To: mechanical design
Subject: kick-off, cube-handling robot

Concrete test laboratories load their compression testers by hand. Operators lift wet cubes all day and place them unevenly. We will build a floor-standing six-axis robot arm with a gripper that feeds up to three testers from one spot. Plan for 400 a year.

**What it must do**
- Carry 20 kg at the tool flange, gripper included, with the flange 1,895 mm from the vertical axis.
- Grip wet concrete cubes of 100 and 150 mm, up to 8.1 kg. A cube must not fall if power or air fails.
- Turn through at least 270° about the vertical axis. The first three axes must reach 100°/s, the wrist axes 200°/s.
- Repeat within ±0.2 mm at the flange.
- If control is lost at full speed, the first three axes must still be stopped mechanically at both ends.

**Where it stands**
- Floor area at most 1.2 by 1.2 m. The floor is concrete, may be drilled, and can be 8 mm out of level under the machine.
- The arm alone at most 300 kg, everything together at most 450 kg, for the laboratories' 500 kg hoists.
- Wet grit and dust: IP40 for the body, IP54 for the wrist.

**What it must fit**
- Tool flange to ISO 9409-1-50-4-M6.
- Supply of 220 V, 50 Hz, 4 kW, and air at 5 to 7 bar. The control cabinet is a separate project.

**Cost**
At most €12,000 to build, without the cabinet.

**Who makes it**
We have the usual shop of a machine builder: machining centres, lathes, a router, gear cutting, grinding, sheet metal, welding, coating and printers. Suppliers offer all common casting, forging, moulding, extrusion, sintering and heat treatment, as well as drives, bearings and pneumatics.

---

**What the stretched arm asks**

The worst static case is the arm held out level with 20 kg. I split the reach as 170 mm from the vertical axis to the shoulder, 730 mm of lower arm, an elbow offset of 100 mm, 825 mm of forearm and 164 mm of wrist: 170 + 730 + √(825² + 100²) + 164 = 1,895 mm.

With estimated link masses, and the payload's centre 140 mm ahead of the flange, J2 carries (54×0.365 + 37×0.83 + 14×1.33 + 5×1.61 + 20×1.865) × 9.81 = 1,120 N m. J3 carries about 385 N m. About J1 the stretched arm has some 170 kg m² with the load at the flange.

**No link rods, no balancer**

The J3 motor could sit at the shoulder and work the elbow through a parallel link. In the elbow, that whole 37 kg assembly costs J2 37×9.81×0.83 = 300 N m. J2 can give 1,400 N m, so it carries this without help. A link would add joints to seal against grit and would limit the swing. A balancer loses for the same reason.

The lower arm stands on one side of both joints. A fork would need a second bearing and a second bore in line at each end, while the reducers' own main bearings already take the tilting load.

**Six drives**

Low backlash and shock strength call for cycloidal reducers on J1 to J4. Strain-wave units suit the small wrist. All are bought, with servos of standard frame faces, which serves the cost aim.

- J1: 2 kW, 23:101 teeth, then 36.75:1. It gives 820 N m, so the stretched arm gains 820/170 = 4.8 rad/s².
- J2: 3 kW at 121:1, 1,400 N m against 1,120.
- J3: 2 kW at 121:1, 600 N m against 385.
- J4: 750 W, 34:83 teeth, then 27:1. It gives 98 N m against 62 with the wrist bent square.
- J5: 400 W, belt and 80:1, 63 N m against 20×9.81×0.304 + 2.5 = 62.
- J6: 400 W at 50:1, 51 N m. Gripper and cube hang 90 mm off its axis and ask about 13.

A J5 motor on its own axis would stick out beside the fork. I lay it across the forearm, 137.5 mm behind the axis, and join the two with a toothed belt.

**Iron below, aluminium above**

Base, turret and lower arm are ductile iron; elbow, forearm and wrist are A356, because their mass loads J2. At its 112 by 70 mm waist the lower arm sees about 640 N m on some 110 cm³, near 6 MPa. Stiffness and castability set its section, not strength.

All six are sand cast round cores. At 400 a year, patterns cost far less than metal dies of this size. The process asks for 1.5° of draft, 3 mm of stock on machined faces and walls of 5 mm or more in the aluminium links. The lower arm, 957 mm long, is milled on the router in light passes, and its reducer seats are then ground. Flat covers are laser-cut sheet.

**Ten leads through a turning base**

Cables outside the base would have to wrap round it, so J1 and J4 have hollow reducers; that is why their motors stand aside and drive through gears.

One sleeved harness of 25 mm would need a 95 mm bend at 3.8 diameters. Single leads of 10 mm or less bend at 38 mm. They are rated for 360° a metre, so ±155° needs 155/360 = 0.43 m of free run. They get 0.45 m, up to a clamp behind the shoulder, and twist by 344° a metre. Across J4 the wrist's leads lie free for 0.8 m, which makes 180/0.8 = 225° a metre.

From a second clamp on the turret, the harness runs in its sleeve to the elbow. The gripper's hose and lead run outside in a conduit, which slides in rings and draws on a sprung loop behind the elbow.

**Stopping an arm that has lost control**

At 110°/s, J1 carries ½×170×1.92² = 313 J. A 36 mm steel pin in a polyurethane sleeve meets a buffer on a steel post, 2° beyond the range. J2 has a steel dog between two buffers, 3° beyond the range, and J3 two dogs that meet pads on a block. Spigots, dowels or cast lugs take the shear.

**A stand that stays down**

The platform is 80 by 80 by 4 mm tube, 1,000 mm square, with a 20 mm deck. The base's seat is milled after welding. About a line through two feet the machine's weight holds 377×9.81×0.46 = 1,700 N m at best, but J2 can peak at 4,000. A heavier stand would break the mass limit, so each levelling foot gets two M10 floor anchors. A hard stop loads each with an estimated 1.65 kN, to be tested. J2's front stop averages 6,800 N m and peaks higher, so this load has to be worked out again with its new buffer.

**Holding a wet cube**

Air is on site, and an air gripper needs no seventh servo. Two 45 mm pistons with 12 mm rods pull the fingers in: 0.5 × π/4 × (45² − 12²) = 739 N each at 5 bar. After guide and seal friction I expect 520 N. At a friction of 0.3 the two fingers hold 2×0.3×520 = 312 N. A stop on the brakes at 18 m/s² asks 8.1×(9.81 + 18) = 225 N. That would be a factor of only 1.4, and a friction grip should have 2, so a pressure booster on the deck, behind the base, raises the gripper's air to 8 bar: 312×8/5 = 499 N, a factor of 2.2. The valve and the finger joints have to be proven at that pressure.

Two racks and a pinion keep the cube centred. The gap runs from 166 to 96 mm, so both cubes fit without changing fingers. The valve grips without current, and its check valves sit on the gripper.

**Building and servicing it**

The turret is built upside down with its reducer, screwed to the base and turned over onto the deck. Motors follow each link. The wrist's looms pass through the J4 tube before its split grommets go in. The J5 belt is tensioned by sliding the motor's plate. Grease nipples and outlets lie on opposite sides of the four cycloidal reducers. Reamed 6 mm holes at each joint take a zeroing gauge.

**Check against the brief**

- Reach: met, 1,895 mm.
- Payload: met at 20 kg while its centre lies within about 140 mm of the flange. J5 sets this limit. The gripper with a 150 mm cube asks an estimated 55 to 60 of its 63 N m, so the gripper is to be weighed.
- Cubes: both sizes met; grip force to be tested. On a 100 mm cube only 2 mm of each jaw's stroke remains.
- Power or air failure: by estimate the grip has a factor of 499/225 = 2.2 in a stop on the brakes; grip force, valve function and how long the trapped air holds a cube are to be tested.
- Turn: met, 310°.
- Three testers from one spot: not shown. The laboratories have to give the testers' places and openings, and the arm's way into each is then to be worked out.
- Speed: met. At 100°/s J2's motor turns at 2,017 rpm, about its rated 2,000, and at the targets the other motors stay below their rated 3,000. The top speeds are 110, 146 and 134°/s, then 273, 240 and 375°/s. There J2 runs at 2,940 rpm, and J5 and J6 at 3,200 and 3,125, so their heating is to be tested.
- Repeatability: to be tested. No encoder sits on a joint's output, and the J1 gears' 0.24 mm of play is worth 0.24/101/36.75×1,895 = 0.12 mm at the flange.
- Mechanical stops: missed at J2's forward end, where the buffer is too short for full speed; the others are to be tested. J2's range ends at 116° forward, and its front buffer sits at the top of the turret's flank, where the dog meets it at 119°. Lower on the flank, at 143°, it would come too late: at 140° the elbow's centre is 659 − 730×cos 40° = 100 mm above the floor and its barrel's radius is 101 mm. At 123°, with more than half of the buffer's 17 mm pressed in, the centre is still 659 − 730×cos 57° = 261 mm up. A forearm raised to the end of J3's range, with the wrist bent up, then stays 261 + 100×cos 13° − 825×sin 13° − 73 = 100 mm above the floor. This costs the arm some low reach in front, and a forearm or gripper held lower can still strike the floor first. But the nearly straight arm has some 140 kg m² about J2, and at 146°/s it brings ½×140×2.55² = 455 J. Stopped within 10 mm, that is 455/0.010×0.149 = 6,800 N m on average, against J2's peak of 4,000. Before release the front needs a buffer about as long as the rear one's 45 mm, and J2's range must end earlier to leave room for its deeper stroke; both have to be worked out.
- Floor area: met, 1,020 mm over the feet. Levelling: met, 10 mm.
- Mass: met by estimate, 230 kg for the arm and 377 kg in all; to be weighed.
- IP40 and IP54: to be tested.
- Tool flange: met, with four M6 threads on a 50 mm circle, a 31.5 mm pilot and a 6 mm dowel hole.
- Supply: voltage met, with 220 V servos. Air met: from 5 bar the 1:2 booster can make 10, and it is set to 8. The motors total 8.55 kW, so the cycle's draw against 4 kW is to be tested.
- Cost: not costed. Sand castings, standard drives, sheet covers and the air gripper serve it, but suppliers' prices and shop hours have to be added up against the €12,000 before release.

One more limit remains: with this gripper J6 must stay within half a turn either way, or the conduit winds up on the spacer. Its range is still set to ±360°, so the controller's limit has to come down to ±180° while this gripper is on.

design.py (build123d, millimetres) builds the pieces and their assembly, and ends with product, the parts list, where each made piece names the folder of its shop programs. Part 1 of 5:

FILE: design.py
"""Six-axis industrial robot, 20 kg at 1,895 mm, on a welded platform, with an air gripper for concrete test cubes."""

import math
from bisect import bisect
from functools import cache
from itertools import accumulate
from types import SimpleNamespace as Sizes

from build123d import *


# ---------------------------------------------------------------- Axes
# From the turret on, each link has Z along the shoulder's axis, and all but the lower arm have X forward and Y up.
SHOULDER_HEIGHT, SHOULDER_OFFSET, ARM_LENGTH = 495, 170, 730
ELBOW_OFFSET, FOREARM_LENGTH, WRIST_LENGTH = 100, 825, 164
POSE = {"J1": 90, "J2": 44, "J3": -48, "J4": 0, "J5": 0, "J6": 0}
RANGE = {"J1": (-155, 155), "J2": (-116, 65), "J3": (-75, 110), "J4": (-180, 180), "J5": (-115, 115), "J6": (-360, 360)}
FLIP, FORWARD, BACKWARD, UPWARD, DOWNWARD = Rot(180, 0, 0), Rot(0, 90, 0), Rot(0, -90, 0), Rot(-90, 0, 0), Rot(90, 0, 0)
ON, UNDER = (Align.CENTER, Align.CENTER, Align.MIN), (Align.CENTER, Align.CENTER, Align.MAX)

# ---------------------------------------------------------------- Standards and fits
# Socket cap screws are class 12.9. Every screw and stud goes in with medium thread locker, which also seals its thread; it is not drawn
PITCH = {3: 0.5, 4: 0.7, 5: 0.8, 6: 1, 8: 1.25, 10: 1.5, 12: 1.75, 16: 2, 20: 2.5}
CLEARANCE = {3: 3.4, 4: 4.5, 5: 5.5, 6: 6.6, 8: 9, 10: 11, 12: 13.5, 16: 17.5}
HEAD = {3: 5.5, 4: 7, 5: 8.5, 6: 10, 8: 13, 10: 16, 12: 18, 16: 24}  # ISO 4762
HEX_KEY = {3: 2.5, 4: 3, 5: 4, 6: 5, 8: 6, 10: 8, 12: 10, 16: 14}
NUT = {8: (13, 6.8), 10: (16, 8.4)}  # ISO 4032: across flats, and height
SLIP, TIGHT, DOWEL_GRIP, LEAD_IN = 0.04, 0.03, 0.02, 0.5  # play on a pilot; grip of a bearing's turning ring, and of a dowel; chamfer of seats and spigots
DOWEL_PLAY, DIAMOND_FLATS = 0.02, 0.65  # of a dowel in the piece that slips over it; across the flats of a diamond pin, in diameters
STOCK, DRAFT = 3, 1.5  # on castings
SEAL_CORD, SEAL_GROOVE = 2, (2.8, 1.5)  # O-rings are squeezed 25% and fill 75% of their grooves
GROOVES = {SEAL_CORD: SEAL_GROOVE, 1.5: (2.1, 1.1)}  # by cord: width and depth
DOWEL, COVER_SCREW, SHEET, GREASE_PORT, BULKHEAD, EARTH_SCREW, BLANKED = 8, 5, 2, 8, 12, 5, 22
GREASE_WAY, WAY_RING = 4, (5, 1.5)  # the outlets behind the hollow reducers, and their O-rings
ZERO_HOLE = Sizes(d=6, depth=8)  # one on each side of a joint, both square to its axis: at its zero they are parallel, and a gauge with two pins enters them

# ---------------------------------------------------------------- Bought drives
# AC servos with brake and absolute encoder
FRAME_130 = dict(side=130, corner=165, flange=12, pcd=145, screw=8, screw_length=25, pilot=110, nose=5, shaft=22, reach=55, key=6, end=6, cap=92, power_at=112, cord=2, grooves=(5, 13))
SERVO_3KW = Sizes(name="Servo 3 kW", rating="3 kW 14.3 N m", body=200, tail=62, **FRAME_130)
SERVO_2KW = Sizes(name="Servo 2 kW", rating="2 kW 6.4 N m", body=186, tail=45, **FRAME_130)
SERVO_750W = Sizes(name="Servo 750 W", rating="750 W 2.4 N m", side=80, corner=106, flange=8, pcd=90, screw=6, screw_length=20, pilot=70, nose=3,
                   shaft=19, reach=35, key=6, end=6, cap=76, power_at=95, body=128, tail=27, cord=1.5, grooves=(2, 27))
SERVO_400W = Sizes(name="Servo 400 W", rating="400 W 1.27 N m", side=60, corner=79, flange=6, pcd=70, screw=4, screw_length=12, pilot=50, nose=3,
                   shaft=14, reach=30, key=5, end=5, cap=58, power_at=80, body=92, tail=34, grooves=(2, 20))
SERVOS = {m.name: m for m in (SERVO_3KW, SERVO_2KW, SERVO_750W, SERVO_400W)}
# A power plug fits no encoder's socket: the round ones differ in their thread, the flat ones in their nose
SOCKET_THREADS, PLUG_RISE, PLUG_REACH = (24, 20), 66, 38  # round angled plugs of the 130 frame
FLAT_PLUG = Sizes(length=20, width=14, height=9, noses=((8, 8), (11, 5)), depth=4)  # plugs of the small servos
END_SCREW, END_WASHER = 6, Sizes(d=28, t=3)

# Two-stage cycloidal reducers: z = 0 is the case's seat, +Z the output
RV1 = Sizes(name="J1", rating="hollow size 100C 36.75:1 980 N m", ratio=36.75, d=250, flange=42, spigot=210, back=6, front=62, face=72, bore=186,
            race=14, pcd=233, screw=10, count=12, screw_length=60, out_pcd=142, out_screw=12, out_length=45, spread=(-20, 0, 20), wall=26,
            dowels=(142, 0), hole=70, crank=62, journal=16, sun=92, hollow=True, sun_bearing=(80, 100, 10), way=(60, 140))
RV2 = Sizes(name="J2", rating="size 160N 121:1 1600 N m", ratio=121, d=238, flange=18, spigot=182, back=20, front=46, face=52, bore=166,
            race=12, pcd=216, screw=10, count=16, screw_length=35, out_pcd=124, out_screw=12, out_length=35, spread=(-20, 0, 20), wall=17,
            dowels=(76, 60), hole=40, crank=39, journal=16, sun=26, hollow=False)
RV3 = Sizes(name="J3", rating="size 60N 121:1 600 N m", ratio=121, d=184, flange=18, spigot=140, back=16, front=36, face=42, bore=126,
            race=10, pcd=166, screw=8, count=16, screw_length=35, out_pcd=90, out_screw=10, out_length=30, spread=(-24, 0, 24), wall=15,
            dowels=(54, 60), hole=40, crank=31, journal=12, sun=26, hollow=False)
RV4 = Sizes(name="J4", rating="hollow size 10C 27:1 98 N m", ratio=27, d=146, flange=20, spigot=110, back=10, front=27, face=32, bore=98,
            race=8, pcd=132, screw=6, count=8, screw_length=35, out_pcd=70, out_screw=8, out_length=20, spread=(-20, 20), wall=9,
            dowels=(70, 0), hole=30, crank=32, journal=8, sun=46, hollow=True, sun_bearing=(35, 47, 7), way=(35, 100))
RING_PINS, PIN_D, THROW, CARRIER_PILOT, MOTOR_SETBACK = 40, 4, 0.8, 4, 50
CARRIER_PIN = Sizes(length=24, sunk=15, play=0.1)  # the pilot centres a carrier, one diamond pin clocks it, and the screws' grip carries the torque

# Spur stages ahead of the hollow reducers: bearing and seal are bore, outside, width
STAGE_1 = Sizes(module=2, wheel=101, pinion=23, width=20, depth=33, motor_depth=92, hub=40, key=12, bearing=(85, 110, 13), seal=(68, 90, 10),
                tube_bore=60, tube_tip=63.5, tube_end=90, tube_flange=96, tube_pcd=83, tube_screw=5)
STAGE_4 = Sizes(module=1.25, wheel=83, pinion=34, width=12, depth=30, motor_depth=65, hub=32, key=6, bearing=(40, 52, 7), seal=(28, 40, 6),
                tube_bore=23, tube_tip=25.3, tube_end=70, tube_flange=49, tube_pcd=40, tube_screw=4)
STAGES = {"J1": STAGE_1, "J4": STAGE_4}
WHEEL_HUB, TUBE_FLANGE, TUBE_SEAL, KEY_RISE, BACKLASH = 3, 4, 14, 2.5, 0.06
END_FLOAT = 0.2  # of a sun shaft, between its bearing in the housing and that in the reducer's carrier
SEAL_LEAD = 20  # degrees: the cone that leads a cable tube into its lip seal, to DIN 3760

# Strain-wave units of size 25: z = 0 is the flange's back, +Z the output
WAVE = Sizes(d=107, flange=12, spigot=67, back=6, nose=86, front=23, face=26, pcd=96, screw=5, count=10, output=58, out_pcd=46, out_count=8, centre=20)
BELT = Sizes(pitch=5, teeth=85, width=8, back=1.6, z=88.5)  # HTD 425-5M
PULLEY = Sizes(teeth=30, d=46.6, rim=52, hub=32, z=79, hub_length=7.5, teeth_from=9, teeth_to=18, step=34, length=20, groove=3.2, groove_depth=2.2)

# ---------------------------------------------------------------- Platform
PLATFORM, TUBE, TUBE_WALL, TUBE_CORNER = 1000, 80, 4, 6
DECK_WIDTH, DECK_THICK, PAD_THICK, FOOT_HEIGHT, FOOT_D, FOOT_THREAD = 480, 20, 30, 36, 100, 20
DECK_SEAT, TUBE_VENT = Sizes(length=500, t=18), 6  # the base's seat is milled across the deck after welding
FOOT_TOP = FOOT_HEIGHT + PAD_THICK - 5  # the feet go 5 either way
# Each foot has a floor anchor on either side of its spindle. A hard stop of J2 lifts it with 3.3 kN: 1.65 kN an anchor, and under 50 MPa in the disc
FOOT_THICK, FOOT_HEAD = 10, 26
ANCHOR = Sizes(d=10, pcd=72, hole=12, top=22.5, washer=(10.5, 20, 2))
BOOSTER = Sizes(width=60, length=150, height=70, foot=8, at=(-170, -390), ports=(-25, 25), screws=130, screw=6, screw_length=16)  # on the deck, beside the way of the connector plate
FRAME_Z = FOOT_HEIGHT + PAD_THICK + TUBE / 2
DECK_Z = FRAME_Z + TUBE / 2 + DECK_SEAT.t
RAIL_AT, BEAM_AT = (PLATFORM - TUBE) / 2, (DECK_WIDTH - TUBE) / 2
BEAM_LENGTH, TIE_LENGTH = PLATFORM - 2 * TUBE, RAIL_AT - BEAM_AT - TUBE

# ---------------------------------------------------------------- Base: X forward, Z up
BASE_SIDE, BASE_FOOT, BASE_BOLT, BASE_BOLTS, BASE_DOWELS = 420, 20, 16, (350, 350), (240, 380)
BASE_PIN = Sizes(length=30, sunk=12)  # a round dowel and a diamond pin
BOX_REAR, BOX_WIDTH, BOX_HEIGHT = 245, 184, 160
TURRET_SEAT = 262
POST = Sizes(length=56, width=40, height=60, screws=30, seat=45, screw=12, screw_length=65, dowels=20, dowel=10, r=158)
PANEL = Sizes(width=172, height=150, t=5, z=80, screws=(160, 136), sockets=96, air=(0, 48), earth=(-20, 50), board=(0, -8))
HAN = Sizes(flange=(43, 113), cutout=(35, 86), screws=(32, 103), body=(43, 93), height=28, insert=18, relief=50, hood=45, modules=4, pitch=14.65)  # size 16B
CABLE_GLAND = Sizes(thread=32, length=8, across=36, height=28)
BOARD = Sizes(width=46, length=88, t=1.6, holes=(36, 78), standoff=12, sockets=(9, -30), cells=(9.2, 3), pegs=(6, 23.2))

# ---------------------------------------------------------------- Turret: origin on J1, level with the base's underside
SHOULDER_R, SHOULDER_SEAT, DRUM_R, DRUM_TOP, UPRIGHT_LIP = 127, 84, 127, 330, 6
UPRIGHT = [(SHOULDER_OFFSET, SHOULDER_HEIGHT, SHOULDER_R), (76, 262, 20), (158, 262, 20)]
J1_MOTOR_BEARING, J1_STOP_R = 147, 165  # degrees round J1 from the front; radius of the stop pin
EYE_ANGLE, EYE_PAD, EYE_Z = 116, 131, 42
TURRET_RIM, J1_GREASE, J2_GREASE_R = 139, [(84, 35), (-55, -68)], 76
J1_RUN = Sizes(foot=45, length=450, bundle=29, spread=2.2)  # the straight run on which J1 twists the leads: squeezed into a bundle by a clamp at its top, and spread at its foot
LEAD_PAD = Sizes(side=22, height=16, stud=7)  # cast on behind the shoulder, for that clamp

# ---------------------------------------------------------------- End stops: a steel dog on a spigot meets a buffer that has steel behind it
# At full speed and load J1 brings 314 J. Sleeve and buffer give 14 mm: 60 kN at most, 2,000 N m on a pin whose joint takes 3,000
# J3 brings 82 J. Its pad gives 13 mm: 16 kN at most, 1,900 N m on a reducer that takes 3,000 in an emergency stop
DOG, DOG_BOSS = dict(d=32, spigot=22, sunk=10, screw=12), 22  # spigots and screws
STOP_1 = Sizes(height=54, screw_length=70, sleeve=50, d=36, spigot=28, sunk=12, screw=16)
STOP_2 = Sizes(height=29, screw_length=45, r=149, angle=12, **DOG)
STOP_3 = Sizes(height=17, screw_length=40, r=120, angles=(0, 111), **DOG)
POST_BUFFER = Sizes(d=50, height=20, stud=10, length=15, z=35)  # on both faces of the J1 post
BUFFER = Sizes(d=32, height=17, stud=10, length=15, r=142, z=86)
REAR_BUFFER = Sizes(d=36, height=45, stud=10, length=15, r=144, z=84, room=3, cutter=20)  # it stops the arm as it swings back, and stands on a step of its block with room to swell
BUFFER_BLOCK = Sizes(length=54, width=60, height=40, screws=(12, 32), drop=32, screw=10, screw_length=55, starts=(-1, -1), cutter=12)
LUG = Sizes(length=22, top=143, clamp=(12, 81))  # cast on the turret behind each buffer block
STOP_BLOCK = Sizes(length=40, width=36, height=17, screws=20, seat=8, screw=8, dowels=21, dowel=8, r=112, angle=163)
STOP_PAD = Sizes(length=36, width=16, t=24, screws=24, screw=4, seat=5)  # polyurethane, 95 Shore A

# ---------------------------------------------------------------- Lower arm: origin on J2, X toward J3
ARM_PARTING, ELBOW_SEAT = 176, 140
ARM_ROWS = [(x, -half, half, z0, z1, (6, 5), ARM_PARTING) for x, half, z0, z1 in
            [(20, 116, 108, 181), (90, 105, 110, 186), (160, 85, 124, 205), (230, 68, 144, 224), (300, 59, 157, 231),
             (440, 56, 162, 232), (570, 59, 162, 231), (650, 70, 163, 220), (715, 82, 164, 209)]]
# The core reaches into the lower corners, so that they are little thicker than the side walls that feed them
ARM_ROOM = [(x, -half, half, z0, z1, (4, 8)) for x, half, z0, z1 in
            [(132, 80, 128, 188), (160, 73, 134, 195), (230, 56, 153, 205), (300, 47, 165, 206), (440, 44, 170, 206), (570, 47, 170, 206), (592, 49, 170, 206)]]
SHOULDER_HUB = Sizes(x=0, r=SHOULDER_R, seat=SHOULDER_SEAT, top=184, rv=RV2)
ELBOW_HUB = Sizes(x=ARM_LENGTH, r=100, seat=ELBOW_SEAT, top=212, rv=RV3)
HUB_RIM, HUB_PLUG = 20, 16  # under the hub covers on the far side: the rim's width, and the length of the clamping holes' plugs
DUCT = Sizes(x=430, length=280, width=84, top=243, floor=214, groove=40, screws=(240, 62), vents=(-95, 0, 95), lanes=(5.5, -13.5), earth=(255, -12))  # cable recess
DUCT_Z = (DUCT.top + DUCT.floor) / 2
DUCT_GROMMET = Sizes(width=48, t=16, depth=31, squeeze=3.6, spacing=256)

# ---------------------------------------------------------------- Elbow: origin on J3
ELBOW_NOSE, ELBOW_SEAM, ELBOW_WALL = 245, 90, 7
ELBOW_ROWS = [(-112, 0, 205, -62, 62, 3, 0), (-60, -66, 228, -71, 73, 3, 0), (0, -92, 246, -78, 82, 3, 0), (60, -86, 257, -84, 86, 2.9, 0),
              (115, -50, 253, -83, 84, 2.8, 0), (170, -6, 238, -79, 79, 2.6, 0), (215, 17, 218, -75, 75, 2.3, 0), (254, 26, 182, -73, 73, 2, 0)]
SIDE_COVER = [(0, 0, 97), (68, 137, 30), (-18, 137, 30)]
SIDE_COVER_END = [(-2, -8, 60), (36, 72, 24), (12, 66, 26)]
SIDE_COVER_DEPTH, COVER_WALL, COVER_SEAT = 86, 4, 8
SIDE_COVER_SCREWS = [(91, 30), (91, 110), (25, 160), (-58, 101), (-88, -24), (-16, -90), (74, -53)]
HATCH = Sizes(angle=160, distance=99, centre=131, length=162, width=122, rim=18, screws=(127, 87))
BARREL_R = 101
FIXTURE_LUG = Sizes(r=10, t=20, out=14, along_back=(-10, 30, 204), under_nose=(232, 19))  # cast on to hold the housing while it is milled
SOCKET_PAD = [(-20, 143, 12), (108, 150, 19), (104, 196, 14), (56, 196, 14), (-20, 170, 12)]
ELBOW_PAD_Z, HARNESS_AT, SIGNAL_AT, BRACKET_AT = 92, (30, 156), (108, 150), (80, 196)
SIGNAL = Sizes(thread=12, flange=26, t=3, screws=(20, 20), back=12, height=14, rise=26, reach=28, lead=5)  # M12 connectors
BRACKET = Sizes(t=6, screws=40, guide=(28, 65), clamp=(-38, 24))
RETURN_SPRING = Sizes(d=29, wire=2, turns=40, fitted=640, free=700, collar=12, cup=4)  # 0.16 N/mm: 10 N as it stands, 78 N with the reserve drawn out
CLAMP_RISE, CLAMP_WIDTH, CLAMP_STUD, HARNESS_D, HOSE_D, CONDUIT_D = 36, 16, 6, 25, 8, 25
SLEEVE = Sizes(bore=23, mouth=12, hose=23, earth=30)  # of the harness: it starts just ahead of its clamp, and hose and earth wire run beside it

# ---------------------------------------------------------------- Forearm and wrist: origins on J4 over J3, and on J5
ADAPTER = Sizes(d=144, t=19, spigot=90, pcd=126, screw=6, count=8, dowel=6)
FOREARM_ROOT, FOREARM_FLANGE, FOREARM_WALL, FOREARM_COLLAR = ELBOW_NOSE + RV4.face - CARRIER_PILOT + ADAPTER.t, 14, 6, 114
NECK_ROWS = [(x, -y, y, -z, z, n, 0) for x, y, z, n in
             [(298, 56, 56, 2), (350, 54, 54, 2), (420, 47, 47, 2), (500, 42, 42, 2), (550, 43, 44, 2.1), (595, 49, 55, 2.8), (650, 56, 64, 4)]]
FORK = [(FOREARM_LENGTH, 0, 71), (650, 22, 38), (650, -22, 38)]
FORK_SEAM, FORK_GAP, WRIST_COVER_DEPTH, WRIST_COVER_SCREW = 68, 51, 36, 4
FORK_CHEEK = (FORK_GAP + FORK_SEAM) / 2
COVER_PANEL = Sizes(outline=[(FOREARM_LENGTH, 0, 38), (660, 10, 20), (660, -10, 20)], rise=2)
# The conduit's rail is screwed to the top of the far cheek, and bent down behind the cover. Along it, from its middle screw: each swivel's place and the conduit's slope there
RAIL = Sizes(back=116, pad=4, t=5, edge=0.3, bend=7, foot=96, heel=9, reach=55, screws=(-38, 0, 38), screw=6, stud=8, swivels=[(-114, 18, 2), (196, -8, -30)])
GASKET, GASKET_SQUEEZED = 1, 0.8
WRIST_COVER_SCREWS = [(x, side * y) for x, y in [(628, 44), (760, 60), (870, 45)] for side in (1, -1)]
BELT_SPAN = (BELT.teeth - PULLEY.teeth) * BELT.pitch / 2
LEAD_LANE, SERVICE_LOOP = 4, 30  # the wrist's leads: their offset from J4, and the radius of their spare turn
LEAD_WEB = Sizes(x=560, t=5, hole=44, squeeze=1.5)  # across the forearm, with a cored hole for the grommet that grips those leads
J5_MOTOR_X = FOREARM_LENGTH - BELT_SPAN
MOTOR_PLATE = Sizes(t=6, screws=[(-45, 22), (-45, -22), (45, -33), (45, 33)], rim=11, slot=5, hook=-46)  # its front screws stand beside the belt
WRIST = Sizes(r=66, half=48, nose=56, face=106, mouth=84, output=46, screw_seat=38, bearing=(50, 65, 7), shoulder=60)
TRUNNION = Sizes(flange=92, t=6, pilot=66, collar=55, bore=42, pcd=80, float=0.6)  # the reducer alone holds the wrist endwise: the idle bearing slides on its seat
# A diamond pin clocks the wrist. On their washers the screws keep 9 kN each, so that even a greasy face carries 165 N m, against J5's peak of 137
J5_OUTPUT = Sizes(dowel=6, dowels=40, dowel_length=14, washer=(5.3, 10, 1), seat=22, head=26, head_t=2)
MOTOR_FLANGE = Sizes(d=110, t=16, spigot=16)
TOOL_FLANGE = Sizes(d=63, t=16, pilot=31.5, pcd=50, screw=6, dowel=6)  # ISO 9409-1-50-4-M6

# ---------------------------------------------------------------- Gripper: origin in the middle of its body
SPACER = Sizes(d=70, t=26)
HANGER = Sizes(t=12, outline=[(0, 0, 41), (62, -52, 16), (110, -56, 12), (110, 56, 12), (62, 52, 16)], screws=(46, 90), eyes=[(40, 27), (40, -27)], eye=14)
GRIPPER = Sizes(length=128, height=66, width=128, drop=90, stroke=35, open=109)
CYLINDER = Sizes(x=34, bore=45, rod=12, piston=11, nose=3.5, web=8, web_hole=38, groove=41, groove_width=3.2, cord=2.5, port=5, screw=6, magnet=(20, 35, 3))
GLAND = Sizes(flange=60, t=5, length=14, nose=3, pcd=53, screw=3, seals=(8.5, 10), wiper=(12, 18, 4))
# Each finger stands on a rack and a plain rod, which share its 90 N m at 8 bar. Their screws are tightened to 18 kN: the joints stay shut, with 160 MPa at most on the aluminium
RACK = Sizes(d=20, play=0.07, x=-33, length=136, module=1, pinion=18, width=12, axle=8, screw=8, washer=(8.4, 16, 1.6), gaps=range(-2, 14))
GUIDE = Sizes(x=-5, bush=(20, 23, 10), at=(-24, 50), wiper=(20, 26, 4), filter=3, filter_grip=0.15)  # the plain rod's place; bushes, wiper and breather of each rack and rod
FINGER = Sizes(length=255, height=60, root=18, tip=40, jaw=116, heel=60, fillet=11, socket=2, seat=8, end_holes=30)
CUBE = 150
GRIP_PAD = Sizes(length=100, width=22, t=4, spacing=34, x=GRIPPER.length / 2 + 3 + CUBE / 2)  # centred on a cube that stands 3 clear of the body
VALVE = Sizes(length=116, width=30, height=44, x=-10, screws=60, outlets=34, inlet=26, socket=-10)
SENSOR = Sizes(length=56, width=9, height=7, x=22)


# ================================================================ Patterns and places
def polar(r, angle):
    return r * math.cos(math.radians(angle)), r * math.sin(math.radians(angle))


def up(z):
    return Pos(0, 0, z)


def turn(angle):
    return Rot(0, 0, angle)


def ring(at, pcd, count, start=None):
    """Places on a bolt circle; unless told otherwise they straddle X."""
    return [at * Pos(*polar(pcd / 2, (180 / count if start is None else start) + 360 * k / count)) for k in range(count)]


def corners(at, size):
    return [at * Pos(i * size[0] / 2, j * size[1] / 2) for i, j in ((1, 1), (-1, 1), (-1, -1), (1, -1))]


def spots(at, points):
    return [at * Pos(*point) for point in points]


def carrier_ring(at, rv):
    """The screws of a reducer's carrier, in three groups between its crankshafts."""
    return [at * Pos(*polar(rv.out_pcd / 2, post + off)) for post in (60, 180, 300) for off in rv.spread]


def carrier_dowels(at, rv, count=1):
    """Places on the circle of a carrier's dowel, the dowel's own first; X points away from the axis."""
    return [at * turn(rv.dowels[1] + 360 * k / count) * Pos(rv.dowels[0] / 2, 0) for k in range(count)]


def facing(at, other, extra=0):
    """The place, turned about its Z until X points at the other one."""
    seen = (at.inverse() * other).position
    return at * turn(math.degrees(math.atan2(seen.Y, seen.X)) + extra)


def flank(a, b):
    """The direction of the outward normal of the tangent from disc a to disc b, each (x, y, r)."""
    return math.degrees(math.atan2(b[1] - a[1], b[0] - a[0]) - math.acos((a[2] - b[2]) / math.dist(a[:2], b[:2])))


def centres(stage):
    return stage.module * (stage.wheel + stage.pinion) / 2


def rim_place(angle, r, z, lean=0):
    """On a rim about Z that leans in by its draft: Z points outward, X down the axis."""
    return turn(angle) * Pos(r, 0, 0) * Rot(0, -lean, 0) * up(z) * FORWARD


def zero_place(angle, r, z, lean):
    """On such a rim, but square to the axis."""
    return rim_place(angle, r - z * math.tan(math.radians(lean)), z)


def raster(x0, x1, ys):
    """A path to and fro along those rows."""
    return [(x, y) for k, y in enumerate(ys) for x in (x0, x1)[::(-1) ** k]]


# Seats in their links
PANEL_SEAT = Pos(-BOX_REAR, 0, PANEL.z) * BACKWARD * turn(-90)
BASE_EARTH = Pos(*polar(RV1.out_pcd / 2, 138), TURRET_SEAT - RV1.face - RV1.wall) * FLIP
POST_SEAT = Pos(-POST.r, 0, TURRET_SEAT - RV1.face + CARRIER_PILOT)
J1_SEAT = Pos(0, TURRET_SEAT, 0) * DOWNWARD
J1_MOTOR_SEAT = J1_SEAT * Pos(*polar(centres(STAGE_1), -J1_MOTOR_BEARING), -STAGE_1.motor_depth) * turn(180)
TURRET_TOP = Pos(0, DRUM_TOP, 0) * UPWARD
SHOULDER = Pos(SHOULDER_OFFSET, SHOULDER_HEIGHT, 0)
J2_SEAT = SHOULDER * up(SHOULDER_SEAT)
J2_MOTOR_SEAT = J2_SEAT * up(-MOTOR_SETBACK) * turn(-90)
# The upright's front and rear flank: its normal, the way down it, and how far down its buffer block starts
FLANKS = list(zip((flank(UPRIGHT[2], UPRIGHT[0]), flank(UPRIGHT[0], UPRIGHT[1])), (-1, 1), BUFFER_BLOCK.starts))
J2_BLOCKS = [SHOULDER * turn(angle) * Pos(BUFFER.r, way * start, BUFFER.z) * turn(90 * way) for angle, way, start in FLANKS]
J2_BLOCK_SCREWS = [SHOULDER * turn(angle) * Pos(BUFFER.r - BUFFER_BLOCK.height / 2, way * (start + x), BUFFER.z - BUFFER_BLOCK.drop) * FORWARD
                   for angle, way, start in FLANKS for x in BUFFER_BLOCK.screws]
REAR_STEP = REAR_BUFFER.height - BUFFER.height  # both buffers stand equally far out of their blocks
REAR_BUFFER_SEAT = Pos(REAR_STEP, BUFFER.r - REAR_BUFFER.r, REAR_BUFFER.z - BUFFER.z) * BACKWARD  # in its block
J2_GREASE = J2_SEAT * Pos(J2_GREASE_R, 0, -MOTOR_SETBACK) * FLIP
HARNESS_CLAMP = SHOULDER * rim_place(FLANKS[1][0], LUG.top, LUG.clamp[1], DRAFT) * Pos(0, BUFFER_BLOCK.starts[1] + BUFFER_BLOCK.length + LUG.clamp[0])
J1_LEAD_PAD = Pos(CLAMP_RISE, J1_RUN.foot + J1_RUN.length + CLAMP_WIDTH / 2)
J1_LEAD_CLAMP = J1_LEAD_PAD * rim_place(180, 0, LEAD_PAD.stud, DRAFT) * turn(90)
EYE_SEAT = SHOULDER * rim_place(EYE_ANGLE, EYE_PAD, EYE_Z, DRAFT)
J1_PIN = J1_SEAT * Pos(J1_STOP_R, 0)
J2_DOG = Pos(*polar(STOP_2.r, STOP_2.angle), SHOULDER_SEAT + RV2.flange + 1) * FLIP
ARM_EARTH = Pos(*DUCT.earth, DUCT.floor - 2)
GROMMET_SEATS = ring(Pos(DUCT.x, 0, DUCT.top), DUCT_GROMMET.spacing, 2, 0)
J3_SEAT = up(ELBOW_SEAT)
J3_MOTOR_SEAT = J3_SEAT * up(-MOTOR_SETBACK) * turn(90)
ELBOW_EARTH = J3_MOTOR_SEAT * Pos(73, 20) * FLIP
ELBOW_BACK = rim_place(HATCH.angle, HATCH.distance, 0)
HATCH_SEAT = ELBOW_BACK * Pos(0, -HATCH.centre) * turn(90)
J3_BLOCK = Pos(ARM_LENGTH, 0, ELBOW_SEAT + RV3.flange + 1) * turn(STOP_BLOCK.angle) * Pos(STOP_BLOCK.r, 0) * turn(90) * FLIP
J3_DOGS = spots(J3_SEAT, [polar(STOP_3.r, angle) for angle in STOP_3.angles])
BARREL = [disc for angle in STOP_3.angles for disc in ((0, 0, BARREL_R), (*polar(STOP_3.r, angle), DOG_BOSS))]
J3_GREASE = rim_place(180, BARREL_R, ELBOW_SEAT - RV3.back - 3, DRAFT)
FIXTURE_LUGS = [*(ELBOW_BACK * Pos(0, -s) for s in FIXTURE_LUG.along_back), Pos(*FIXTURE_LUG.under_nose) * DOWNWARD]
J4_SEAT = Pos(ELBOW_NOSE, ELBOW_OFFSET, 0) * FORWARD
J4_MOTOR_SEAT = J4_SEAT * Pos(0, centres(STAGE_4), -STAGE_4.motor_depth) * turn(-90)
J4_GREASE = Pos(ELBOW_NOSE - 30, ELBOW_OFFSET, 72)
ELBOW_PLUG = Pos(150, 125, -78) * FLIP  # over a finger hole at the mouth of the J4 tube
J4_OUTLET = rim_place(RV4.way[1], ADAPTER.d / 2, ADAPTER.t / 2)
FORK_SIDES = [side * up(FORK_SEAM) for side in (Pos(), FLIP)]
LEAD_SEAT = Pos(LEAD_WEB.x, 0, 0) * FORWARD
FORK_TOP = Pos(FOREARM_LENGTH, 0) * turn(flank(*FORK[:2]) - 90) * Pos(-RAIL.back, FORK[0][2] + RAIL.pad)
RAIL_SEAT = FORK_TOP * Rot(DRAFT, 0, 0) * up(FORK_CHEEK)
J5_SEAT = Pos(FOREARM_LENGTH, 0, WRIST.output + WAVE.face) * FLIP
J5_MOTOR_SEAT = Pos(J5_MOTOR_X, 0, FORK_SEAM) * turn(90)
TRUNNION_SEAT = FORK_SIDES[1] * Pos(FOREARM_LENGTH, 0)
WRIST_FACE = Pos(WRIST.face, 0, 0) * FORWARD
HANGER_EDGE = turn(flank(*HANGER.outline[:2])) * Pos(HANGER.outline[0][2], 30, HANGER.t / 2) * FORWARD

# The links in the room
BASE = up(DECK_Z) * turn(90)
TURRET = BASE * turn(POSE["J1"]) * DOWNWARD
ARM = TURRET * SHOULDER * turn(90 + POSE["J2"])
ELBOW = ARM * Pos(ARM_LENGTH, 0, 0) * turn(POSE["J3"] - 90)
FOREARM = ELBOW * Pos(0, ELBOW_OFFSET, 0) * Rot(POSE["J4"], 0, 0)
HAND = FOREARM * Pos(FOREARM_LENGTH, 0, 0) * turn(POSE["J5"])
TOOL = HAND * Pos(WRIST_LENGTH, 0, 0) * Rot(POSE["J6"], 0, 0)
GRIP = TOOL * Pos(SPACER.t + HANGER.t + GRIPPER.length / 2, -GRIPPER.drop, 0)


# ================================================================ Shapes
def outline(discs, grow=0.0, z=0.0):
    """The taut line round discs (x, y, r), which are listed anticlockwise."""
    if len(discs) == 1:
        return Wire.make_circle(discs[0][2] + grow, Plane((*discs[0][:2], z)))
    edges = []
    for before, disc, after in zip(discs[-1:] + discs[:-1], discs, discs[1:] + discs[:1]):
        start, end = flank(before, disc), flank(disc, after)
        angles = (start, start + (end - start) % 360 / 2, end)
        arc = [Vector(*disc[:2], z) + Vector(polar(disc[2] + grow, angle)) for angle in angles]
        edges += [Edge.make_three_point_arc(*arc), Edge.make_line(arc[2], Vector(*after[:2], z) + Vector(polar(after[2] + grow, end)))]
    return Wire(edges)


def oblong(length, width, r, x=0, y=0):
    """The discs of a rectangle with round corners."""
    return [(x + i * (length / 2 - r), y + j * (width / 2 - r), r) for i, j in ((1, 1), (-1, 1), (-1, -1), (1, -1))]


def slab(discs, z0, z1, grow=0.0, draft=DRAFT, edge=0):
    """A prism on that outline which narrows by its draft from z0 to z1, where its edge is rounded."""
    lean = abs(z1 - z0) * math.tan(math.radians(draft))
    if draft:
        solid = Solid.make_loft([outline(discs, grow, z0), outline(discs, grow - lean, z1)], ruled=True)
    else:
        solid = Solid.extrude(Face(outline(discs, grow, z0)), (0, 0, z1 - z0))
    return solid.fillet(edge, solid.edges().group_by(Axis.Z)[-1 if z1 > z0 else 0]) if edge else solid


def spun(*points):
    """A solid of revolution about Z through corners (r, z) or (r, z, fillet)."""
    face = Face(Wire.make_polygon([(p[0], 0, p[1]) for p in points]))
    for r, z, radius in (p for p in points if len(p) == 3):
        face = face.fillet_2d(radius, [face.vertices().sort_by_distance((r, 0, z))[0]])
    return Solid.revolve(face, 360, Axis.Z)


def rod(d, z0, z1, bore=0):
    return spun((bore / 2, z0), (d / 2, z0), (d / 2, z1), (bore / 2, z1))


def ridge(half_width):
    """What lies over the stock of a face that the parting (local x = 0) crosses: the stock falls away to both sides, for draft."""
    slope, far = math.tan(math.radians(DRAFT)), 600
    top = 2 + half_width * slope
    gable = Wire.make_polygon([(0, -far, top), (far, -far, top - far * slope), (far, -far, far), (-far, -far, far), (-far, -far, top - far * slope)])
    return Solid.extrude(Face(gable), (0, 2 * far, 0))


def cross_section(x, y0, y1, z0, z1, above, below, mid, slope):
    """The outline across X at x, widest at height mid. above, below: 2 an ellipse, 6 nearly square. Both halves lean in by slope."""
    y, half, edges = (y0 + y1) / 2, (y1 - y0) / 2, []
    for high, power in ((z1 - mid, above), (z0 - mid, below)):
        lean = min(slope * abs(high), 0.6 * half)
        turns = [k * math.pi / 400 for k in range(401)]
        rise = [abs(math.sin(t)) ** (2 / power) if 0 < k < 400 else 0 for k, t in enumerate(turns)]
        fine = [Vector(x, y + (half - lean * r) * math.copysign(abs(math.cos(t)) ** (2 / power), math.cos(t)), mid + high * r) for t, r in zip(turns, rise)]
        run = [0, *accumulate((b - a).length for a, b in zip(fine, fine[1:]))]
        marks = [(bisect(run, s := run[-1] * k / 12) - 1, s) for k in range(1, 12)]
        points = [fine[0], *(fine[i] + (fine[i + 1] - fine[i]) * ((s - run[i]) / (run[i + 1] - run[i])) for i, s in marks), fine[-1]]
        ways = [Vector(0, -lean, way * high).normalized() * (run[-1] / 12) for way in (1, -1)]
        edges.append(Edge.make_spline(points, ways, parameters=list(range(13)), scale=False))
    return Wire(edges)


def even(rows):
    """Rows at even steps, on curves that pass through the given ones and never overshoot them."""
    steps = [math.hypot(b[0] - a[0], max(abs(v - u) for u, v in zip(a[1:5], b[1:5]))) for a, b in zip(rows, rows[1:])]
    rates = [[(v - u) / h for u, v in zip(a, b)] for a, b, h in zip(rows, rows[1:], steps)]
    slopes = [rates[0], *([2 * p * q / (p + q) if p * q > 0 else 0 for p, q in zip(a, b)] for a, b in zip(rates, rates[1:])), rates[-1]]
    out, count = [], 16
    for i in range(count):
        s, k = i * sum(steps) / (count - 1), 0
        while k < len(steps) - 1 and s > steps[k]:
            s, k = s - steps[k], k + 1
        t, h = s / steps[k], steps[k]
        out.append([(1 + 2 * t) * (1 - t) ** 2 * a + t * (1 - t) ** 2 * h * p + t * t * (3 - 2 * t) * b + t * t * (t - 1) * h * q
                    for a, b, p, q in zip(rows[k], rows[k + 1], slopes[k], slopes[k + 1])])
    return out


def body(rows, wall=0):
    """A smooth solid along X through rows (x, y0, y1, z0, z1, fullness, parting height); with a wall, the room inside it."""
    rows = even([(*r[:5], *(r[5] if isinstance(r[5], tuple) else (r[5], r[5])), r[6] if len(r) > 6 else (r[3] + r[4]) / 2) for r in rows])
    wires = []
    for k, row in enumerate(rows):
        a, b = rows[max(k - 1, 0)], rows[min(k + 1, len(rows) - 1)]
        steep = [math.hypot(1, (b[i] - a[i]) / (b[0] - a[0])) for i in range(1, 5)]
        sides = [v + way * wall * s for v, way, s in zip(row[1:5], (1, -1, 1, -1), steep)]
        wires.append(cross_section(row[0], *sides, *row[5:], math.tan(math.radians(DRAFT)) * max(steep[:2])))
    return Solid.make_loft(wires)


def gear_outline(module, teeth):
    """Involute teeth of 20 degrees, the first on +X."""
    pitch, pressure = module * teeth / 2, math.radians(20)
    base, root, tip = pitch * math.cos(pressure), pitch - 1.25 * module, pitch + module
    foot = max(base, root)

    def point(r, tooth, side):
        roll = math.acos(base / max(r, base))
        half = (math.pi / 2 - BACKLASH) / teeth + math.tan(pressure) - pressure - math.tan(roll) + roll
        return polar(r, 360 * tooth / teeth + side * math.degrees(half))

    edges = []
    for k in range(teeth):
        for side in (-1, 1):
            edges.append(Edge.make_three_point_arc(*(point(r, k, side) for r in (foot, (foot + tip) / 2, tip))))
            if foot > root:
                edges.append(Edge.make_line(point(root, k, side), point(foot, k, side)))
        edges += [Edge.make_line(point(tip, k, -1), point(tip, k, 1)), Edge.make_line(point(root, k, 1), point(root, k + 1, -1))]
    return Wire(edges)


# ================================================================ Machined features
# Each is cut at a place whose Z points out of the metal, and stays listed with its piece as "cuts".
def machine(piece, kind, places, cutter, **sizes):
    piece.cuts = [*getattr(piece, "cuts", []), Sizes(kind=kind, places=places, **sizes)]
    add([at * cutter for at in places], mode=Mode.SUBTRACT, clean=False)


def finished(piece):
    part = piece.part
    part.cuts, part.turning = getattr(piece, "cuts", []), getattr(piece, "turning", None)
    return part


def face_off(piece, at, reach=1200):
    """A flat right across the piece."""
    machine(piece, "face", [at], rod(2 * reach, 0, 40), reach=reach)


def spot_face(piece, places, d, height=2 * STOCK):
    """A round flat, cleared to that height above it."""
    machine(piece, "bore", [at * up(height) for at in places], rod(d, -height, 0), d=d, depth=height, fit=False, lead_in=False)


def bore(piece, at, d, start, end, fit=False, lead_in=True):
    """A bore between two depths; a fit is H7 and has a lead-in."""
    depth, r, lead_in = end - start, d / 2, fit and lead_in
    mouth = [(r, -LEAD_IN), (r + LEAD_IN, 0)] if lead_in else [(r, 0)]
    machine(piece, "bore", [at * up(-start)], spun((0, -depth), (r, -depth), *mouth, (0, 0)), d=d, depth=depth, fit=fit, lead_in=lead_in)


def drill_point(d, depth, jig=False):
    """140 degrees on the mill, 118 in a jig."""
    return (0, -depth - d / 2 * math.tan(math.radians(31 if jig else 20))), (d / 2, -depth)


def drill(piece, places, d, depth, ream=False, jig=False):
    machine(piece, "ream" if ream else "drill", places, spun(*drill_point(d, depth, jig), (d / 2, 0.5), (0, 0.5)), d=d, depth=depth, jig=jig)


def dowel_hole(piece, places, d, depth):
    """A blind H7 hole, with the drill's run-out under it."""
    under = round(d - 0.2, 1)
    cutter = spun(*drill_point(under, depth + 1), (under / 2, -depth), (d / 2, -depth), (d / 2, 0.5), (0, 0.5))
    machine(piece, "ream", places, cutter, d=d, depth=depth, jig=False)


def zero_holes(piece, *places):
    drill(piece, places, ZERO_HOLE.d, ZERO_HOLE.depth, ream=True, jig=True)


def slot(piece, at, d, path, depth):
    """What an end mill takes along a path of corners (x, y)."""
    with BuildSketch(mode=Mode.PRIVATE) as swept:
        for a, b in zip(path, path[1:]):
            add(Face(outline([(*a, d / 2), (*b, d / 2)])))
    machine(piece, "slot", [at], Solid.extrude(swept.face(), (0, 0, -depth)), d=d, path=path, depth=depth)


def tap(piece, places, d, depth, jig=False):
    """A metric coarse thread; its core hole runs two pitches deeper."""
    core, deep = round(d - PITCH[d] + 0.01, 1), depth + 2 * PITCH[d]
    cutter = spun(*drill_point(core, deep, jig), (core / 2, -depth), (d / 2, -depth), (d / 2, 0.5), (0, 0.5))
    machine(piece, "tap", places, cutter, d=d, depth=depth, core=core, deep=deep, jig=jig)


def stepped(steps, way, tip=None):
    """Corners (r, z) of steps (diameter, up to z) from z = 0, outside (way 1) or inside (-1), with a lead-in on each open edge.
    tip: the last step ends in a cone for a lip seal, down to that diameter."""
    points, z0 = [], 0
    for k, (d, z1) in enumerate(steps):
        drops = [way * (d - steps[n][0]) / 2 if 0 <= n < len(steps) else math.inf for n in (k - 1, k + 1)]
        first, last = (min(LEAD_IN, drop / 2) if d and drop > 0 else 0 for drop in drops)
        points += [(d / 2 - way * first, z0), (d / 2, z0 + first)] if first else [(d / 2, z0)]
        points += [(d / 2, z1 - last), (d / 2 - way * last, z1)] if last else [(d / 2, z1)]
        z0 = z1
    if tip:
        points[-2:] = [(d / 2, z1 - (d - tip) / 2 / math.tan(math.radians(SEAL_LEAD))), (tip / 2, z1)]
    return points


def turned(piece, outside, inside=None, grooves=(), tip=None):
    """A turned blank on z = 0, from steps (diameter, up to z) and grooves (from diameter, to diameter, middle z, width)."""
    inside = inside or [(0, outside[-1][1])]
    piece.turning = Sizes(outside=outside, inside=inside, grooves=grooves, tip=tip)
    add(spun(*stepped(outside, 1, tip), *stepped(inside, -1)[::-1]))
    for mouth, floor, z, width in grooves:
        add(rod(max(mouth, floor), z - width / 2, z + width / 2, min(mouth, floor)), mode=Mode.SUBTRACT)


def cut_teeth(module, teeth, z0, z1):
    waste = Face(Wire.make_circle(module * (teeth / 2 + 3)), [gear_outline(module, teeth)])
    extrude(up(z0) * waste, z1 - z0, dir=(0, 0, 1), mode=Mode.SUBTRACT)


def keyway_top(d):
    return d / 2 + KEY_RISE + 0.3


def cut_keyway(d, width, z0, z1):
    """For a DIN 6885 key on +X."""
    with Locations((keyway_top(d) / 2, 0, z0)):
        Box(keyway_top(d), width, z1 - z0, align=ON, mode=Mode.SUBTRACT)


def add_key(d, width, z0, z1):
    with Locations((d / 2, 0, z0)):
        Box(2 * KEY_RISE, width - SLIP, z1 - z0, align=ON)


def pierce(places, d, depth):
    """Plain holes down from those places."""
    with Locations(*places):
        Cylinder(d / 2, depth, align=UNDER, mode=Mode.SUBTRACT)


# ================================================================ Castings: each has a skin, with its stock, and a room that cores keep free
@cache
def base_skin():
    crown = TURRET_SEAT - RV1.face + CARRIER_PILOT + STOCK
    with BuildPart() as skin:
        add(slab(oblong(BASE_SIDE, BASE_SIDE, 32), -STOCK, BASE_FOOT + 2, draft=3, edge=4))
        add(spun((0, 0), (200, 0), (198, 21), (184, 25, 10), (140, 135, 60), (137, 180, 6), (104, 182, 4), (100, crown), (0, crown)))
        add(slab(oblong(200, BOX_WIDTH + 4, 10, x=94.5 - BOX_REAR), -STOCK, BOX_HEIGHT, edge=5))  # connector box
        fillet(skin.edges(Select.NEW), 8)
        add(slab(oblong(66, 62, 6, x=-POST.r), BOX_HEIGHT - 10, crown, draft=2))  # seat of the J1 stop post
    return skin.part


@cache
def base_room():
    ceiling = TURRET_SEAT - RV1.face - RV1.wall - 2
    with BuildPart() as room:
        add(spun((0, -STOCK), (174, -STOCK), (173, 24, 20), (130, 133, 50), (128, 168, 8), (96, 168, 8), (90, ceiling, 8), (47, ceiling), (47, 200), (0, 200)))
        add(PANEL_SEAT * slab(oblong(146, 120, 10), -140, 12, draft=0))
        add(PANEL_SEAT * slab(oblong(162, 134, 12, y=2), -150, -18, draft=0, edge=5))
    return room.part


@cache
def turret_skin():
    motor, low = J1_MOTOR_SEAT.position, TURRET_SEAT - 8
    with BuildPart() as skin:
        add(UPWARD * spun((0, low), (TURRET_RIM, low), (TURRET_RIM, 278, 5), (DRUM_R, 282, 3), (DRUM_R, DRUM_TOP - 1, 8), (70, DRUM_TOP + 5, 6), (62, 346, 5), (0, 351)))
        add([slab(UPRIGHT, 0, SHOULDER_SEAT + STOCK), slab(UPRIGHT, 0, -UPRIGHT_LIP, edge=UPRIGHT_LIP - 1)])
        add(SHOULDER * turn(EYE_ANGLE) * slab(oblong(40, 52, 8, x=EYE_PAD - 20), 0, SHOULDER_SEAT + STOCK))  # eyebolt pad
        add(J1_LEAD_PAD * slab(oblong(LEAD_PAD.side, LEAD_PAD.side, 3, x=LEAD_PAD.side / 2), 0, LEAD_PAD.height, edge=2))
        for angle, way, start in FLANKS:
            middle = start + BUFFER_BLOCK.length + LUG.length / 2 - 2
            add(SHOULDER * turn(angle) * slab(oblong(26, LUG.length + 4, 4, LUG.top - 13, way * middle), 0, SHOULDER_SEAT + STOCK))
        add(UPWARD * slab([(motor.X, -motor.Z, 40), (-112, 0, 38), (-40, 60, 50)], low, motor.Y - 12, draft=0))  # pinion chamber
        pad = [(0, 146, 34), (motor.Z - 46, 134, 28), (motor.Z - 68, 92, 26)]  # motor pad: z, width, height
        add(Solid.make_loft([outline(oblong(width, height, 3, motor.X, motor.Y - 11), z=z) for z, width, height in pad], ruled=True))
        toe = [(-104, 88, 276), (-26, J1_STOP_R + 18, 308), (0, J1_STOP_R + 29, 314), (30, J1_STOP_R + 14, 300)]  # it carries the J1 stop pin: z, front, top
        add(Solid.make_loft([outline(oblong(front - 60, top - low + 8, 5, (front + 60) / 2, (top + low - 8) / 2), z=z) for z, front, top in toe], ruled=True))
        add(J1_SEAT * turn(90) * ridge(TURRET_RIM), mode=Mode.SUBTRACT)
    return skin.part


@cache
def turret_recess():
    """The hollow of the upright, round the J2 motor and deeper below it."""
    shape = [(*UPRIGHT[0][:2], SHOULDER_R - 13), (88, 356, 18), (178, 330, 18)]
    floor = SHOULDER_SEAT - MOTOR_SETBACK - STOCK
    with BuildPart() as recess:
        add(slab(shape, -UPRIGHT_LIP, floor, draft=2, edge=6))
        add(slab([(96, 362, 12), (172, 334, 15), (186, 357, 14)], floor - 8, SHOULDER_SEAT - 14, draft=3, edge=6))
        add(J2_SEAT * spun((0, -60), (52, -60), (52, -23), (81, -23), (87, STOCK), (0, STOCK)))
    return recess.part


@cache
def turret_room():
    return J1_SEAT * spun((0, 8), (102, 8), (102, -53, 4), (50, -53), (49, -66), (31, -68), (31, -95), (0, -95))


def hub_near(hub):
    return hub.seat + hub.rv.flange + 1


def hub_floor(hub):
    return hub.seat + hub.rv.face + hub.rv.wall

@cache
def arm_skin():
    with BuildPart() as skin:
        add(body(ARM_ROWS))
        for hub in (SHOULDER_HUB, ELBOW_HUB):
            near, top, floor, seat = hub_near(hub) - STOCK, hub.top + STOCK, hub_floor(hub) + 2, hub.seat + hub.rv.front - 1
            at, inner, skirt = Pos(hub.x, 0, 0) * turn(180), hub.r - HUB_RIM, hub.rv.spigot / 2 - 1
            add(at * spun((0, near), (hub.r - 2, near), (hub.r, ARM_PARTING), (hub.r - 1.5, top), (0, top)))
            add(at * spun((0, floor), (inner - 2, floor, 6), (inner, top + 20), (0, top + 20)), mode=Mode.SUBTRACT)
            relief, middle = hub.seat + hub.rv.face + 1.5, hub.rv.dowels[0] / 2 + 8
            add(at * spun((0, relief), (middle, relief), (middle + 2, seat), (skirt - 2, seat, 3), (skirt, near - 1), (0, near - 1)), mode=Mode.SUBTRACT)
        add(slab(oblong(DUCT.length + 2, DUCT.width + 2, 11, x=DUCT.x), DUCT.floor - 6, DUCT.top + STOCK))
        add(slab(oblong(540, DUCT.groove + 2, 10, x=380), DUCT.top + 10, DUCT.floor, draft=2, edge=5), mode=Mode.SUBTRACT)
        add(J2_DOG * spun((0, -30), (DOG_BOSS + 3, -30), (DOG_BOSS - 2, STOCK), (0, STOCK)))
        add(J3_BLOCK * slab(oblong(STOP_BLOCK.length + 4, STOP_BLOCK.width + 4, 4), hub_near(ELBOW_HUB) - ARM_PARTING, STOCK))
    return skin.part


@cache
def arm_room():
    with BuildPart() as room:
        add(body(ARM_ROOM))
        for x in DUCT.vents:
            add(slab(oblong(56, 26, 12, x=DUCT.x + x), DUCT.floor - 20, DUCT.floor + 1, draft=0))
    return room.part


@cache
def elbow_skin():
    with BuildPart() as skin:
        add(body(ELBOW_ROWS))
        add(slab(BARREL, 0, ELBOW_SEAT + STOCK) + slab(SIDE_COVER, 0, -ELBOW_SEAM - STOCK, grow=4, draft=2))
        fillet(skin.edges(Select.NEW), 14)
        add(slab(SOCKET_PAD, 50, ELBOW_PAD_Z + STOCK, grow=4, draft=5))
        fillet(skin.edges(Select.NEW), 4)
        add(ELBOW_BACK * ridge(ELBOW_SEAT), mode=Mode.SUBTRACT)
        add(J4_SEAT * ridge(RV4.d / 2), mode=Mode.SUBTRACT)
        for at in FIXTURE_LUGS:
            ends = [(*tuple((at * up(out)).position)[:2], FIXTURE_LUG.r) for out in (-2, FIXTURE_LUG.out)]
            add([slab(ends, 0, side * FIXTURE_LUG.t / 2) for side in (1, -1)])
    return skin.part


@cache
def elbow_room():
    with BuildPart() as room:
        add(body(ELBOW_ROWS, ELBOW_WALL))
        add(J4_SEAT * rod(800, -STAGE_4.motor_depth - STOCK, 50), mode=Mode.SUBTRACT)  # bulkhead
        add(ELBOW_BACK * rod(900, -14, 200), mode=Mode.SUBTRACT)  # rear wall
        add(slab(SIDE_COVER, -ELBOW_SEAM - STOCK, -30, grow=-12, draft=0))
        add(turn(90) * rod(169, -40, ELBOW_SEAT - MOTOR_SETBACK - STOCK))
        add(J3_SEAT * spun((0, -60), (52, -60), (52, -19), (61, -19), (66, STOCK), (0, STOCK)))
        add(J4_SEAT * spun((0, -80), (12, -80), (12, -42), (52, -42, 4), (52, 8), (0, 8)))
        add([J4_MOTOR_SEAT * rod(SERVO_750W.corner + 3, -262, -150), J4_MOTOR_SEAT * rod(SERVO_750W.pilot - STOCK, -8, 6)])  # the way in for the J4 motor, and its pilot
        add(HATCH_SEAT * slab(oblong(HATCH.length - 2 * HATCH.rim, HATCH.width - 2 * HATCH.rim, 22), -20, 8, draft=0))
    return room.part


def side_cover_form(wall):
    """The elbow cover's bulge, from its seam at z = 0 down to its flat end."""
    wires = []
    for depth, share in ((-STOCK, -0.01), (28, 0.2), (58, 0.54), (SIDE_COVER_DEPTH - wall, 1 - wall / 50)):
        discs = [tuple(a + (b - a) * share for a, b in zip(seam, end)) for seam, end in zip(SIDE_COVER, SIDE_COVER_END)]
        wires.append(outline(discs, -wall * (1 + share / 3), -depth))
    solid = Solid.make_loft(wires)
    return solid.fillet(10 - wall, solid.edges().group_by(Axis.Z)[0])


def scallops(discs, screws, r, z0, z1):
    """Recesses round a cover's screws, open toward its edge."""
    edges = [outline(discs).closest_points((x, y, 0))[0] for x, y in screws]
    return [slab([(x, y, r), (3 * p.X - 2 * x, 3 * p.Y - 2 * y, r + 3)], z0, z1) for (x, y), p in zip(screws, edges)]


@cache
def elbow_cover_skin():
    with BuildPart() as skin:
        add(side_cover_form(0))
        add(scallops(SIDE_COVER, SIDE_COVER_SCREWS, 7.5, -70, -COVER_SEAT - 1.5), mode=Mode.SUBTRACT)
    return skin.part


@cache
def elbow_cover_room():
    with BuildPart() as room:
        add(side_cover_form(COVER_WALL))
        add(scallops(SIDE_COVER, SIDE_COVER_SCREWS, 7.5 + COVER_WALL, -70, 2 * STOCK), mode=Mode.SUBTRACT)
    return room.part


@cache
def forearm_skin():
    root = Pos(FOREARM_ROOT, 0, 0) * FORWARD
    with BuildPart() as skin:
        add(body(NECK_ROWS))
        add(slab(FORK, 0, FORK_SEAM + STOCK, grow=2) + slab(FORK, 0, -FORK_SEAM - STOCK, grow=2))
        fillet(skin.edges(Select.NEW), 14)
        add([FORK_TOP * slab(oblong(RAIL.foot + 12, 12, 3, y=-6), 0, z, draft=draft) for z, draft in ((FORK_SEAM + STOCK, DRAFT), (-10, 14))])  # the conduit rail's pad
        taper = [(FOREARM_COLLAR / 2 + 0.5, FOREARM_FLANGE + 3), (FOREARM_COLLAR / 2 - 3, FOREARM_FLANGE + 12)]  # the screws' seat runs out on it without an edge
        add(root * spun((0, -5), (ADAPTER.d / 2, -2), (ADAPTER.d / 2, FOREARM_FLANGE + 2), *taper, (0, taper[1][1])))
    return skin.part


def fork_gap(grow=0):
    """The room between the cheeks; its back is a vee, for the wrist's swing."""
    back = FOREARM_LENGTH - grow
    shape = [(back - 76, 20), (back - 110, 95), (back + 100, 95), (back + 100, -95), (back - 110, -95), (back - 76, -20)]
    return Solid.extrude(Face(Wire.make_polygon([(x, y, -FORK_GAP - grow) for x, y in shape])), (0, 0, 2 * (FORK_GAP + grow)))


def fork_eyes():
    """The cored holes in the cheeks."""
    return [side * Pos(FOREARM_LENGTH, 0) * rod(d - 2 * STOCK, -30, STOCK) for side, d in zip(FORK_SIDES, (WAVE.nose, TRUNNION.pilot))]


@cache
def forearm_room():
    with BuildPart() as room:
        add(slab(oblong(116, 108, 32, x=J5_MOTOR_X - 7), -FORK_GAP - 2, FORK_GAP + 2, draft=0))
        add(fork_gap(8), mode=Mode.SUBTRACT)
        add(body(NECK_ROWS, FOREARM_WALL))
        add(Pos(FOREARM_ROOT, 0, 0) * FORWARD * rod(200, 0, FOREARM_FLANGE + 4), mode=Mode.SUBTRACT)
        add(Pos(FOREARM_ROOT, 0, 0) * FORWARD * rod(ADAPTER.spigot - 2 * STOCK, -8, 30))
        add(LEAD_SEAT * spun((LEAD_WEB.hole / 2, -LEAD_WEB.t, 2), (100, -LEAD_WEB.t), (100, 0), (LEAD_WEB.hole / 2, 0, 2)), mode=Mode.SUBTRACT)
        add(slab(oblong(70, 88, 10, x=J5_MOTOR_X), -FORK_SEAM - STOCK, FORK_SEAM + STOCK, draft=0))
    return room.part


def cover_panel(z):
    return slab(COVER_PANEL.outline, z, z + COVER_PANEL.rise, draft=60)


@cache
def wrist_cover_skin():
    with BuildPart() as skin:
        add(slab(FORK, -STOCK, WRIST_COVER_DEPTH, grow=0.3, draft=6, edge=10))
        add(cover_panel(WRIST_COVER_DEPTH))
        add(scallops(FORK, WRIST_COVER_SCREWS, 5.5, WRIST_COVER_DEPTH + 1, COVER_SEAT + 1.5), mode=Mode.SUBTRACT)
    return skin.part


@cache
def wrist_cover_room():
    with BuildPart() as room:
        add(slab(FORK, -STOCK, WRIST_COVER_DEPTH - COVER_WALL, grow=0.3 - COVER_WALL, draft=6, edge=6))
        add(cover_panel(WRIST_COVER_DEPTH - COVER_WALL))
        add(scallops(FORK, WRIST_COVER_SCREWS, 5.5 + COVER_WALL, WRIST_COVER_DEPTH + 1, -2 * STOCK), mode=Mode.SUBTRACT)
    return room.part


@cache
def wrist_skin():
    side, nose = WRIST.half + STOCK, WRIST.nose
    with BuildPart() as skin:
        add(body([(x, -y, y, -z, z, n, 0) for x, y, z, n in [(10, 60, 46, 4), (55, 57, 47, 3.4), (78, nose, 49, 2.7), (96, nose, nose, 2), (112, nose, nose, 2)]]))
        add(turn(180) * spun((0, -side), (WRIST.r - 2, -side), (WRIST.r, 0), (WRIST.r - 2, side), (0, side)))
        fillet(skin.edges(Select.NEW), 2.5)
        add(WRIST_FACE * ridge(nose), mode=Mode.SUBTRACT)
    return skin.part
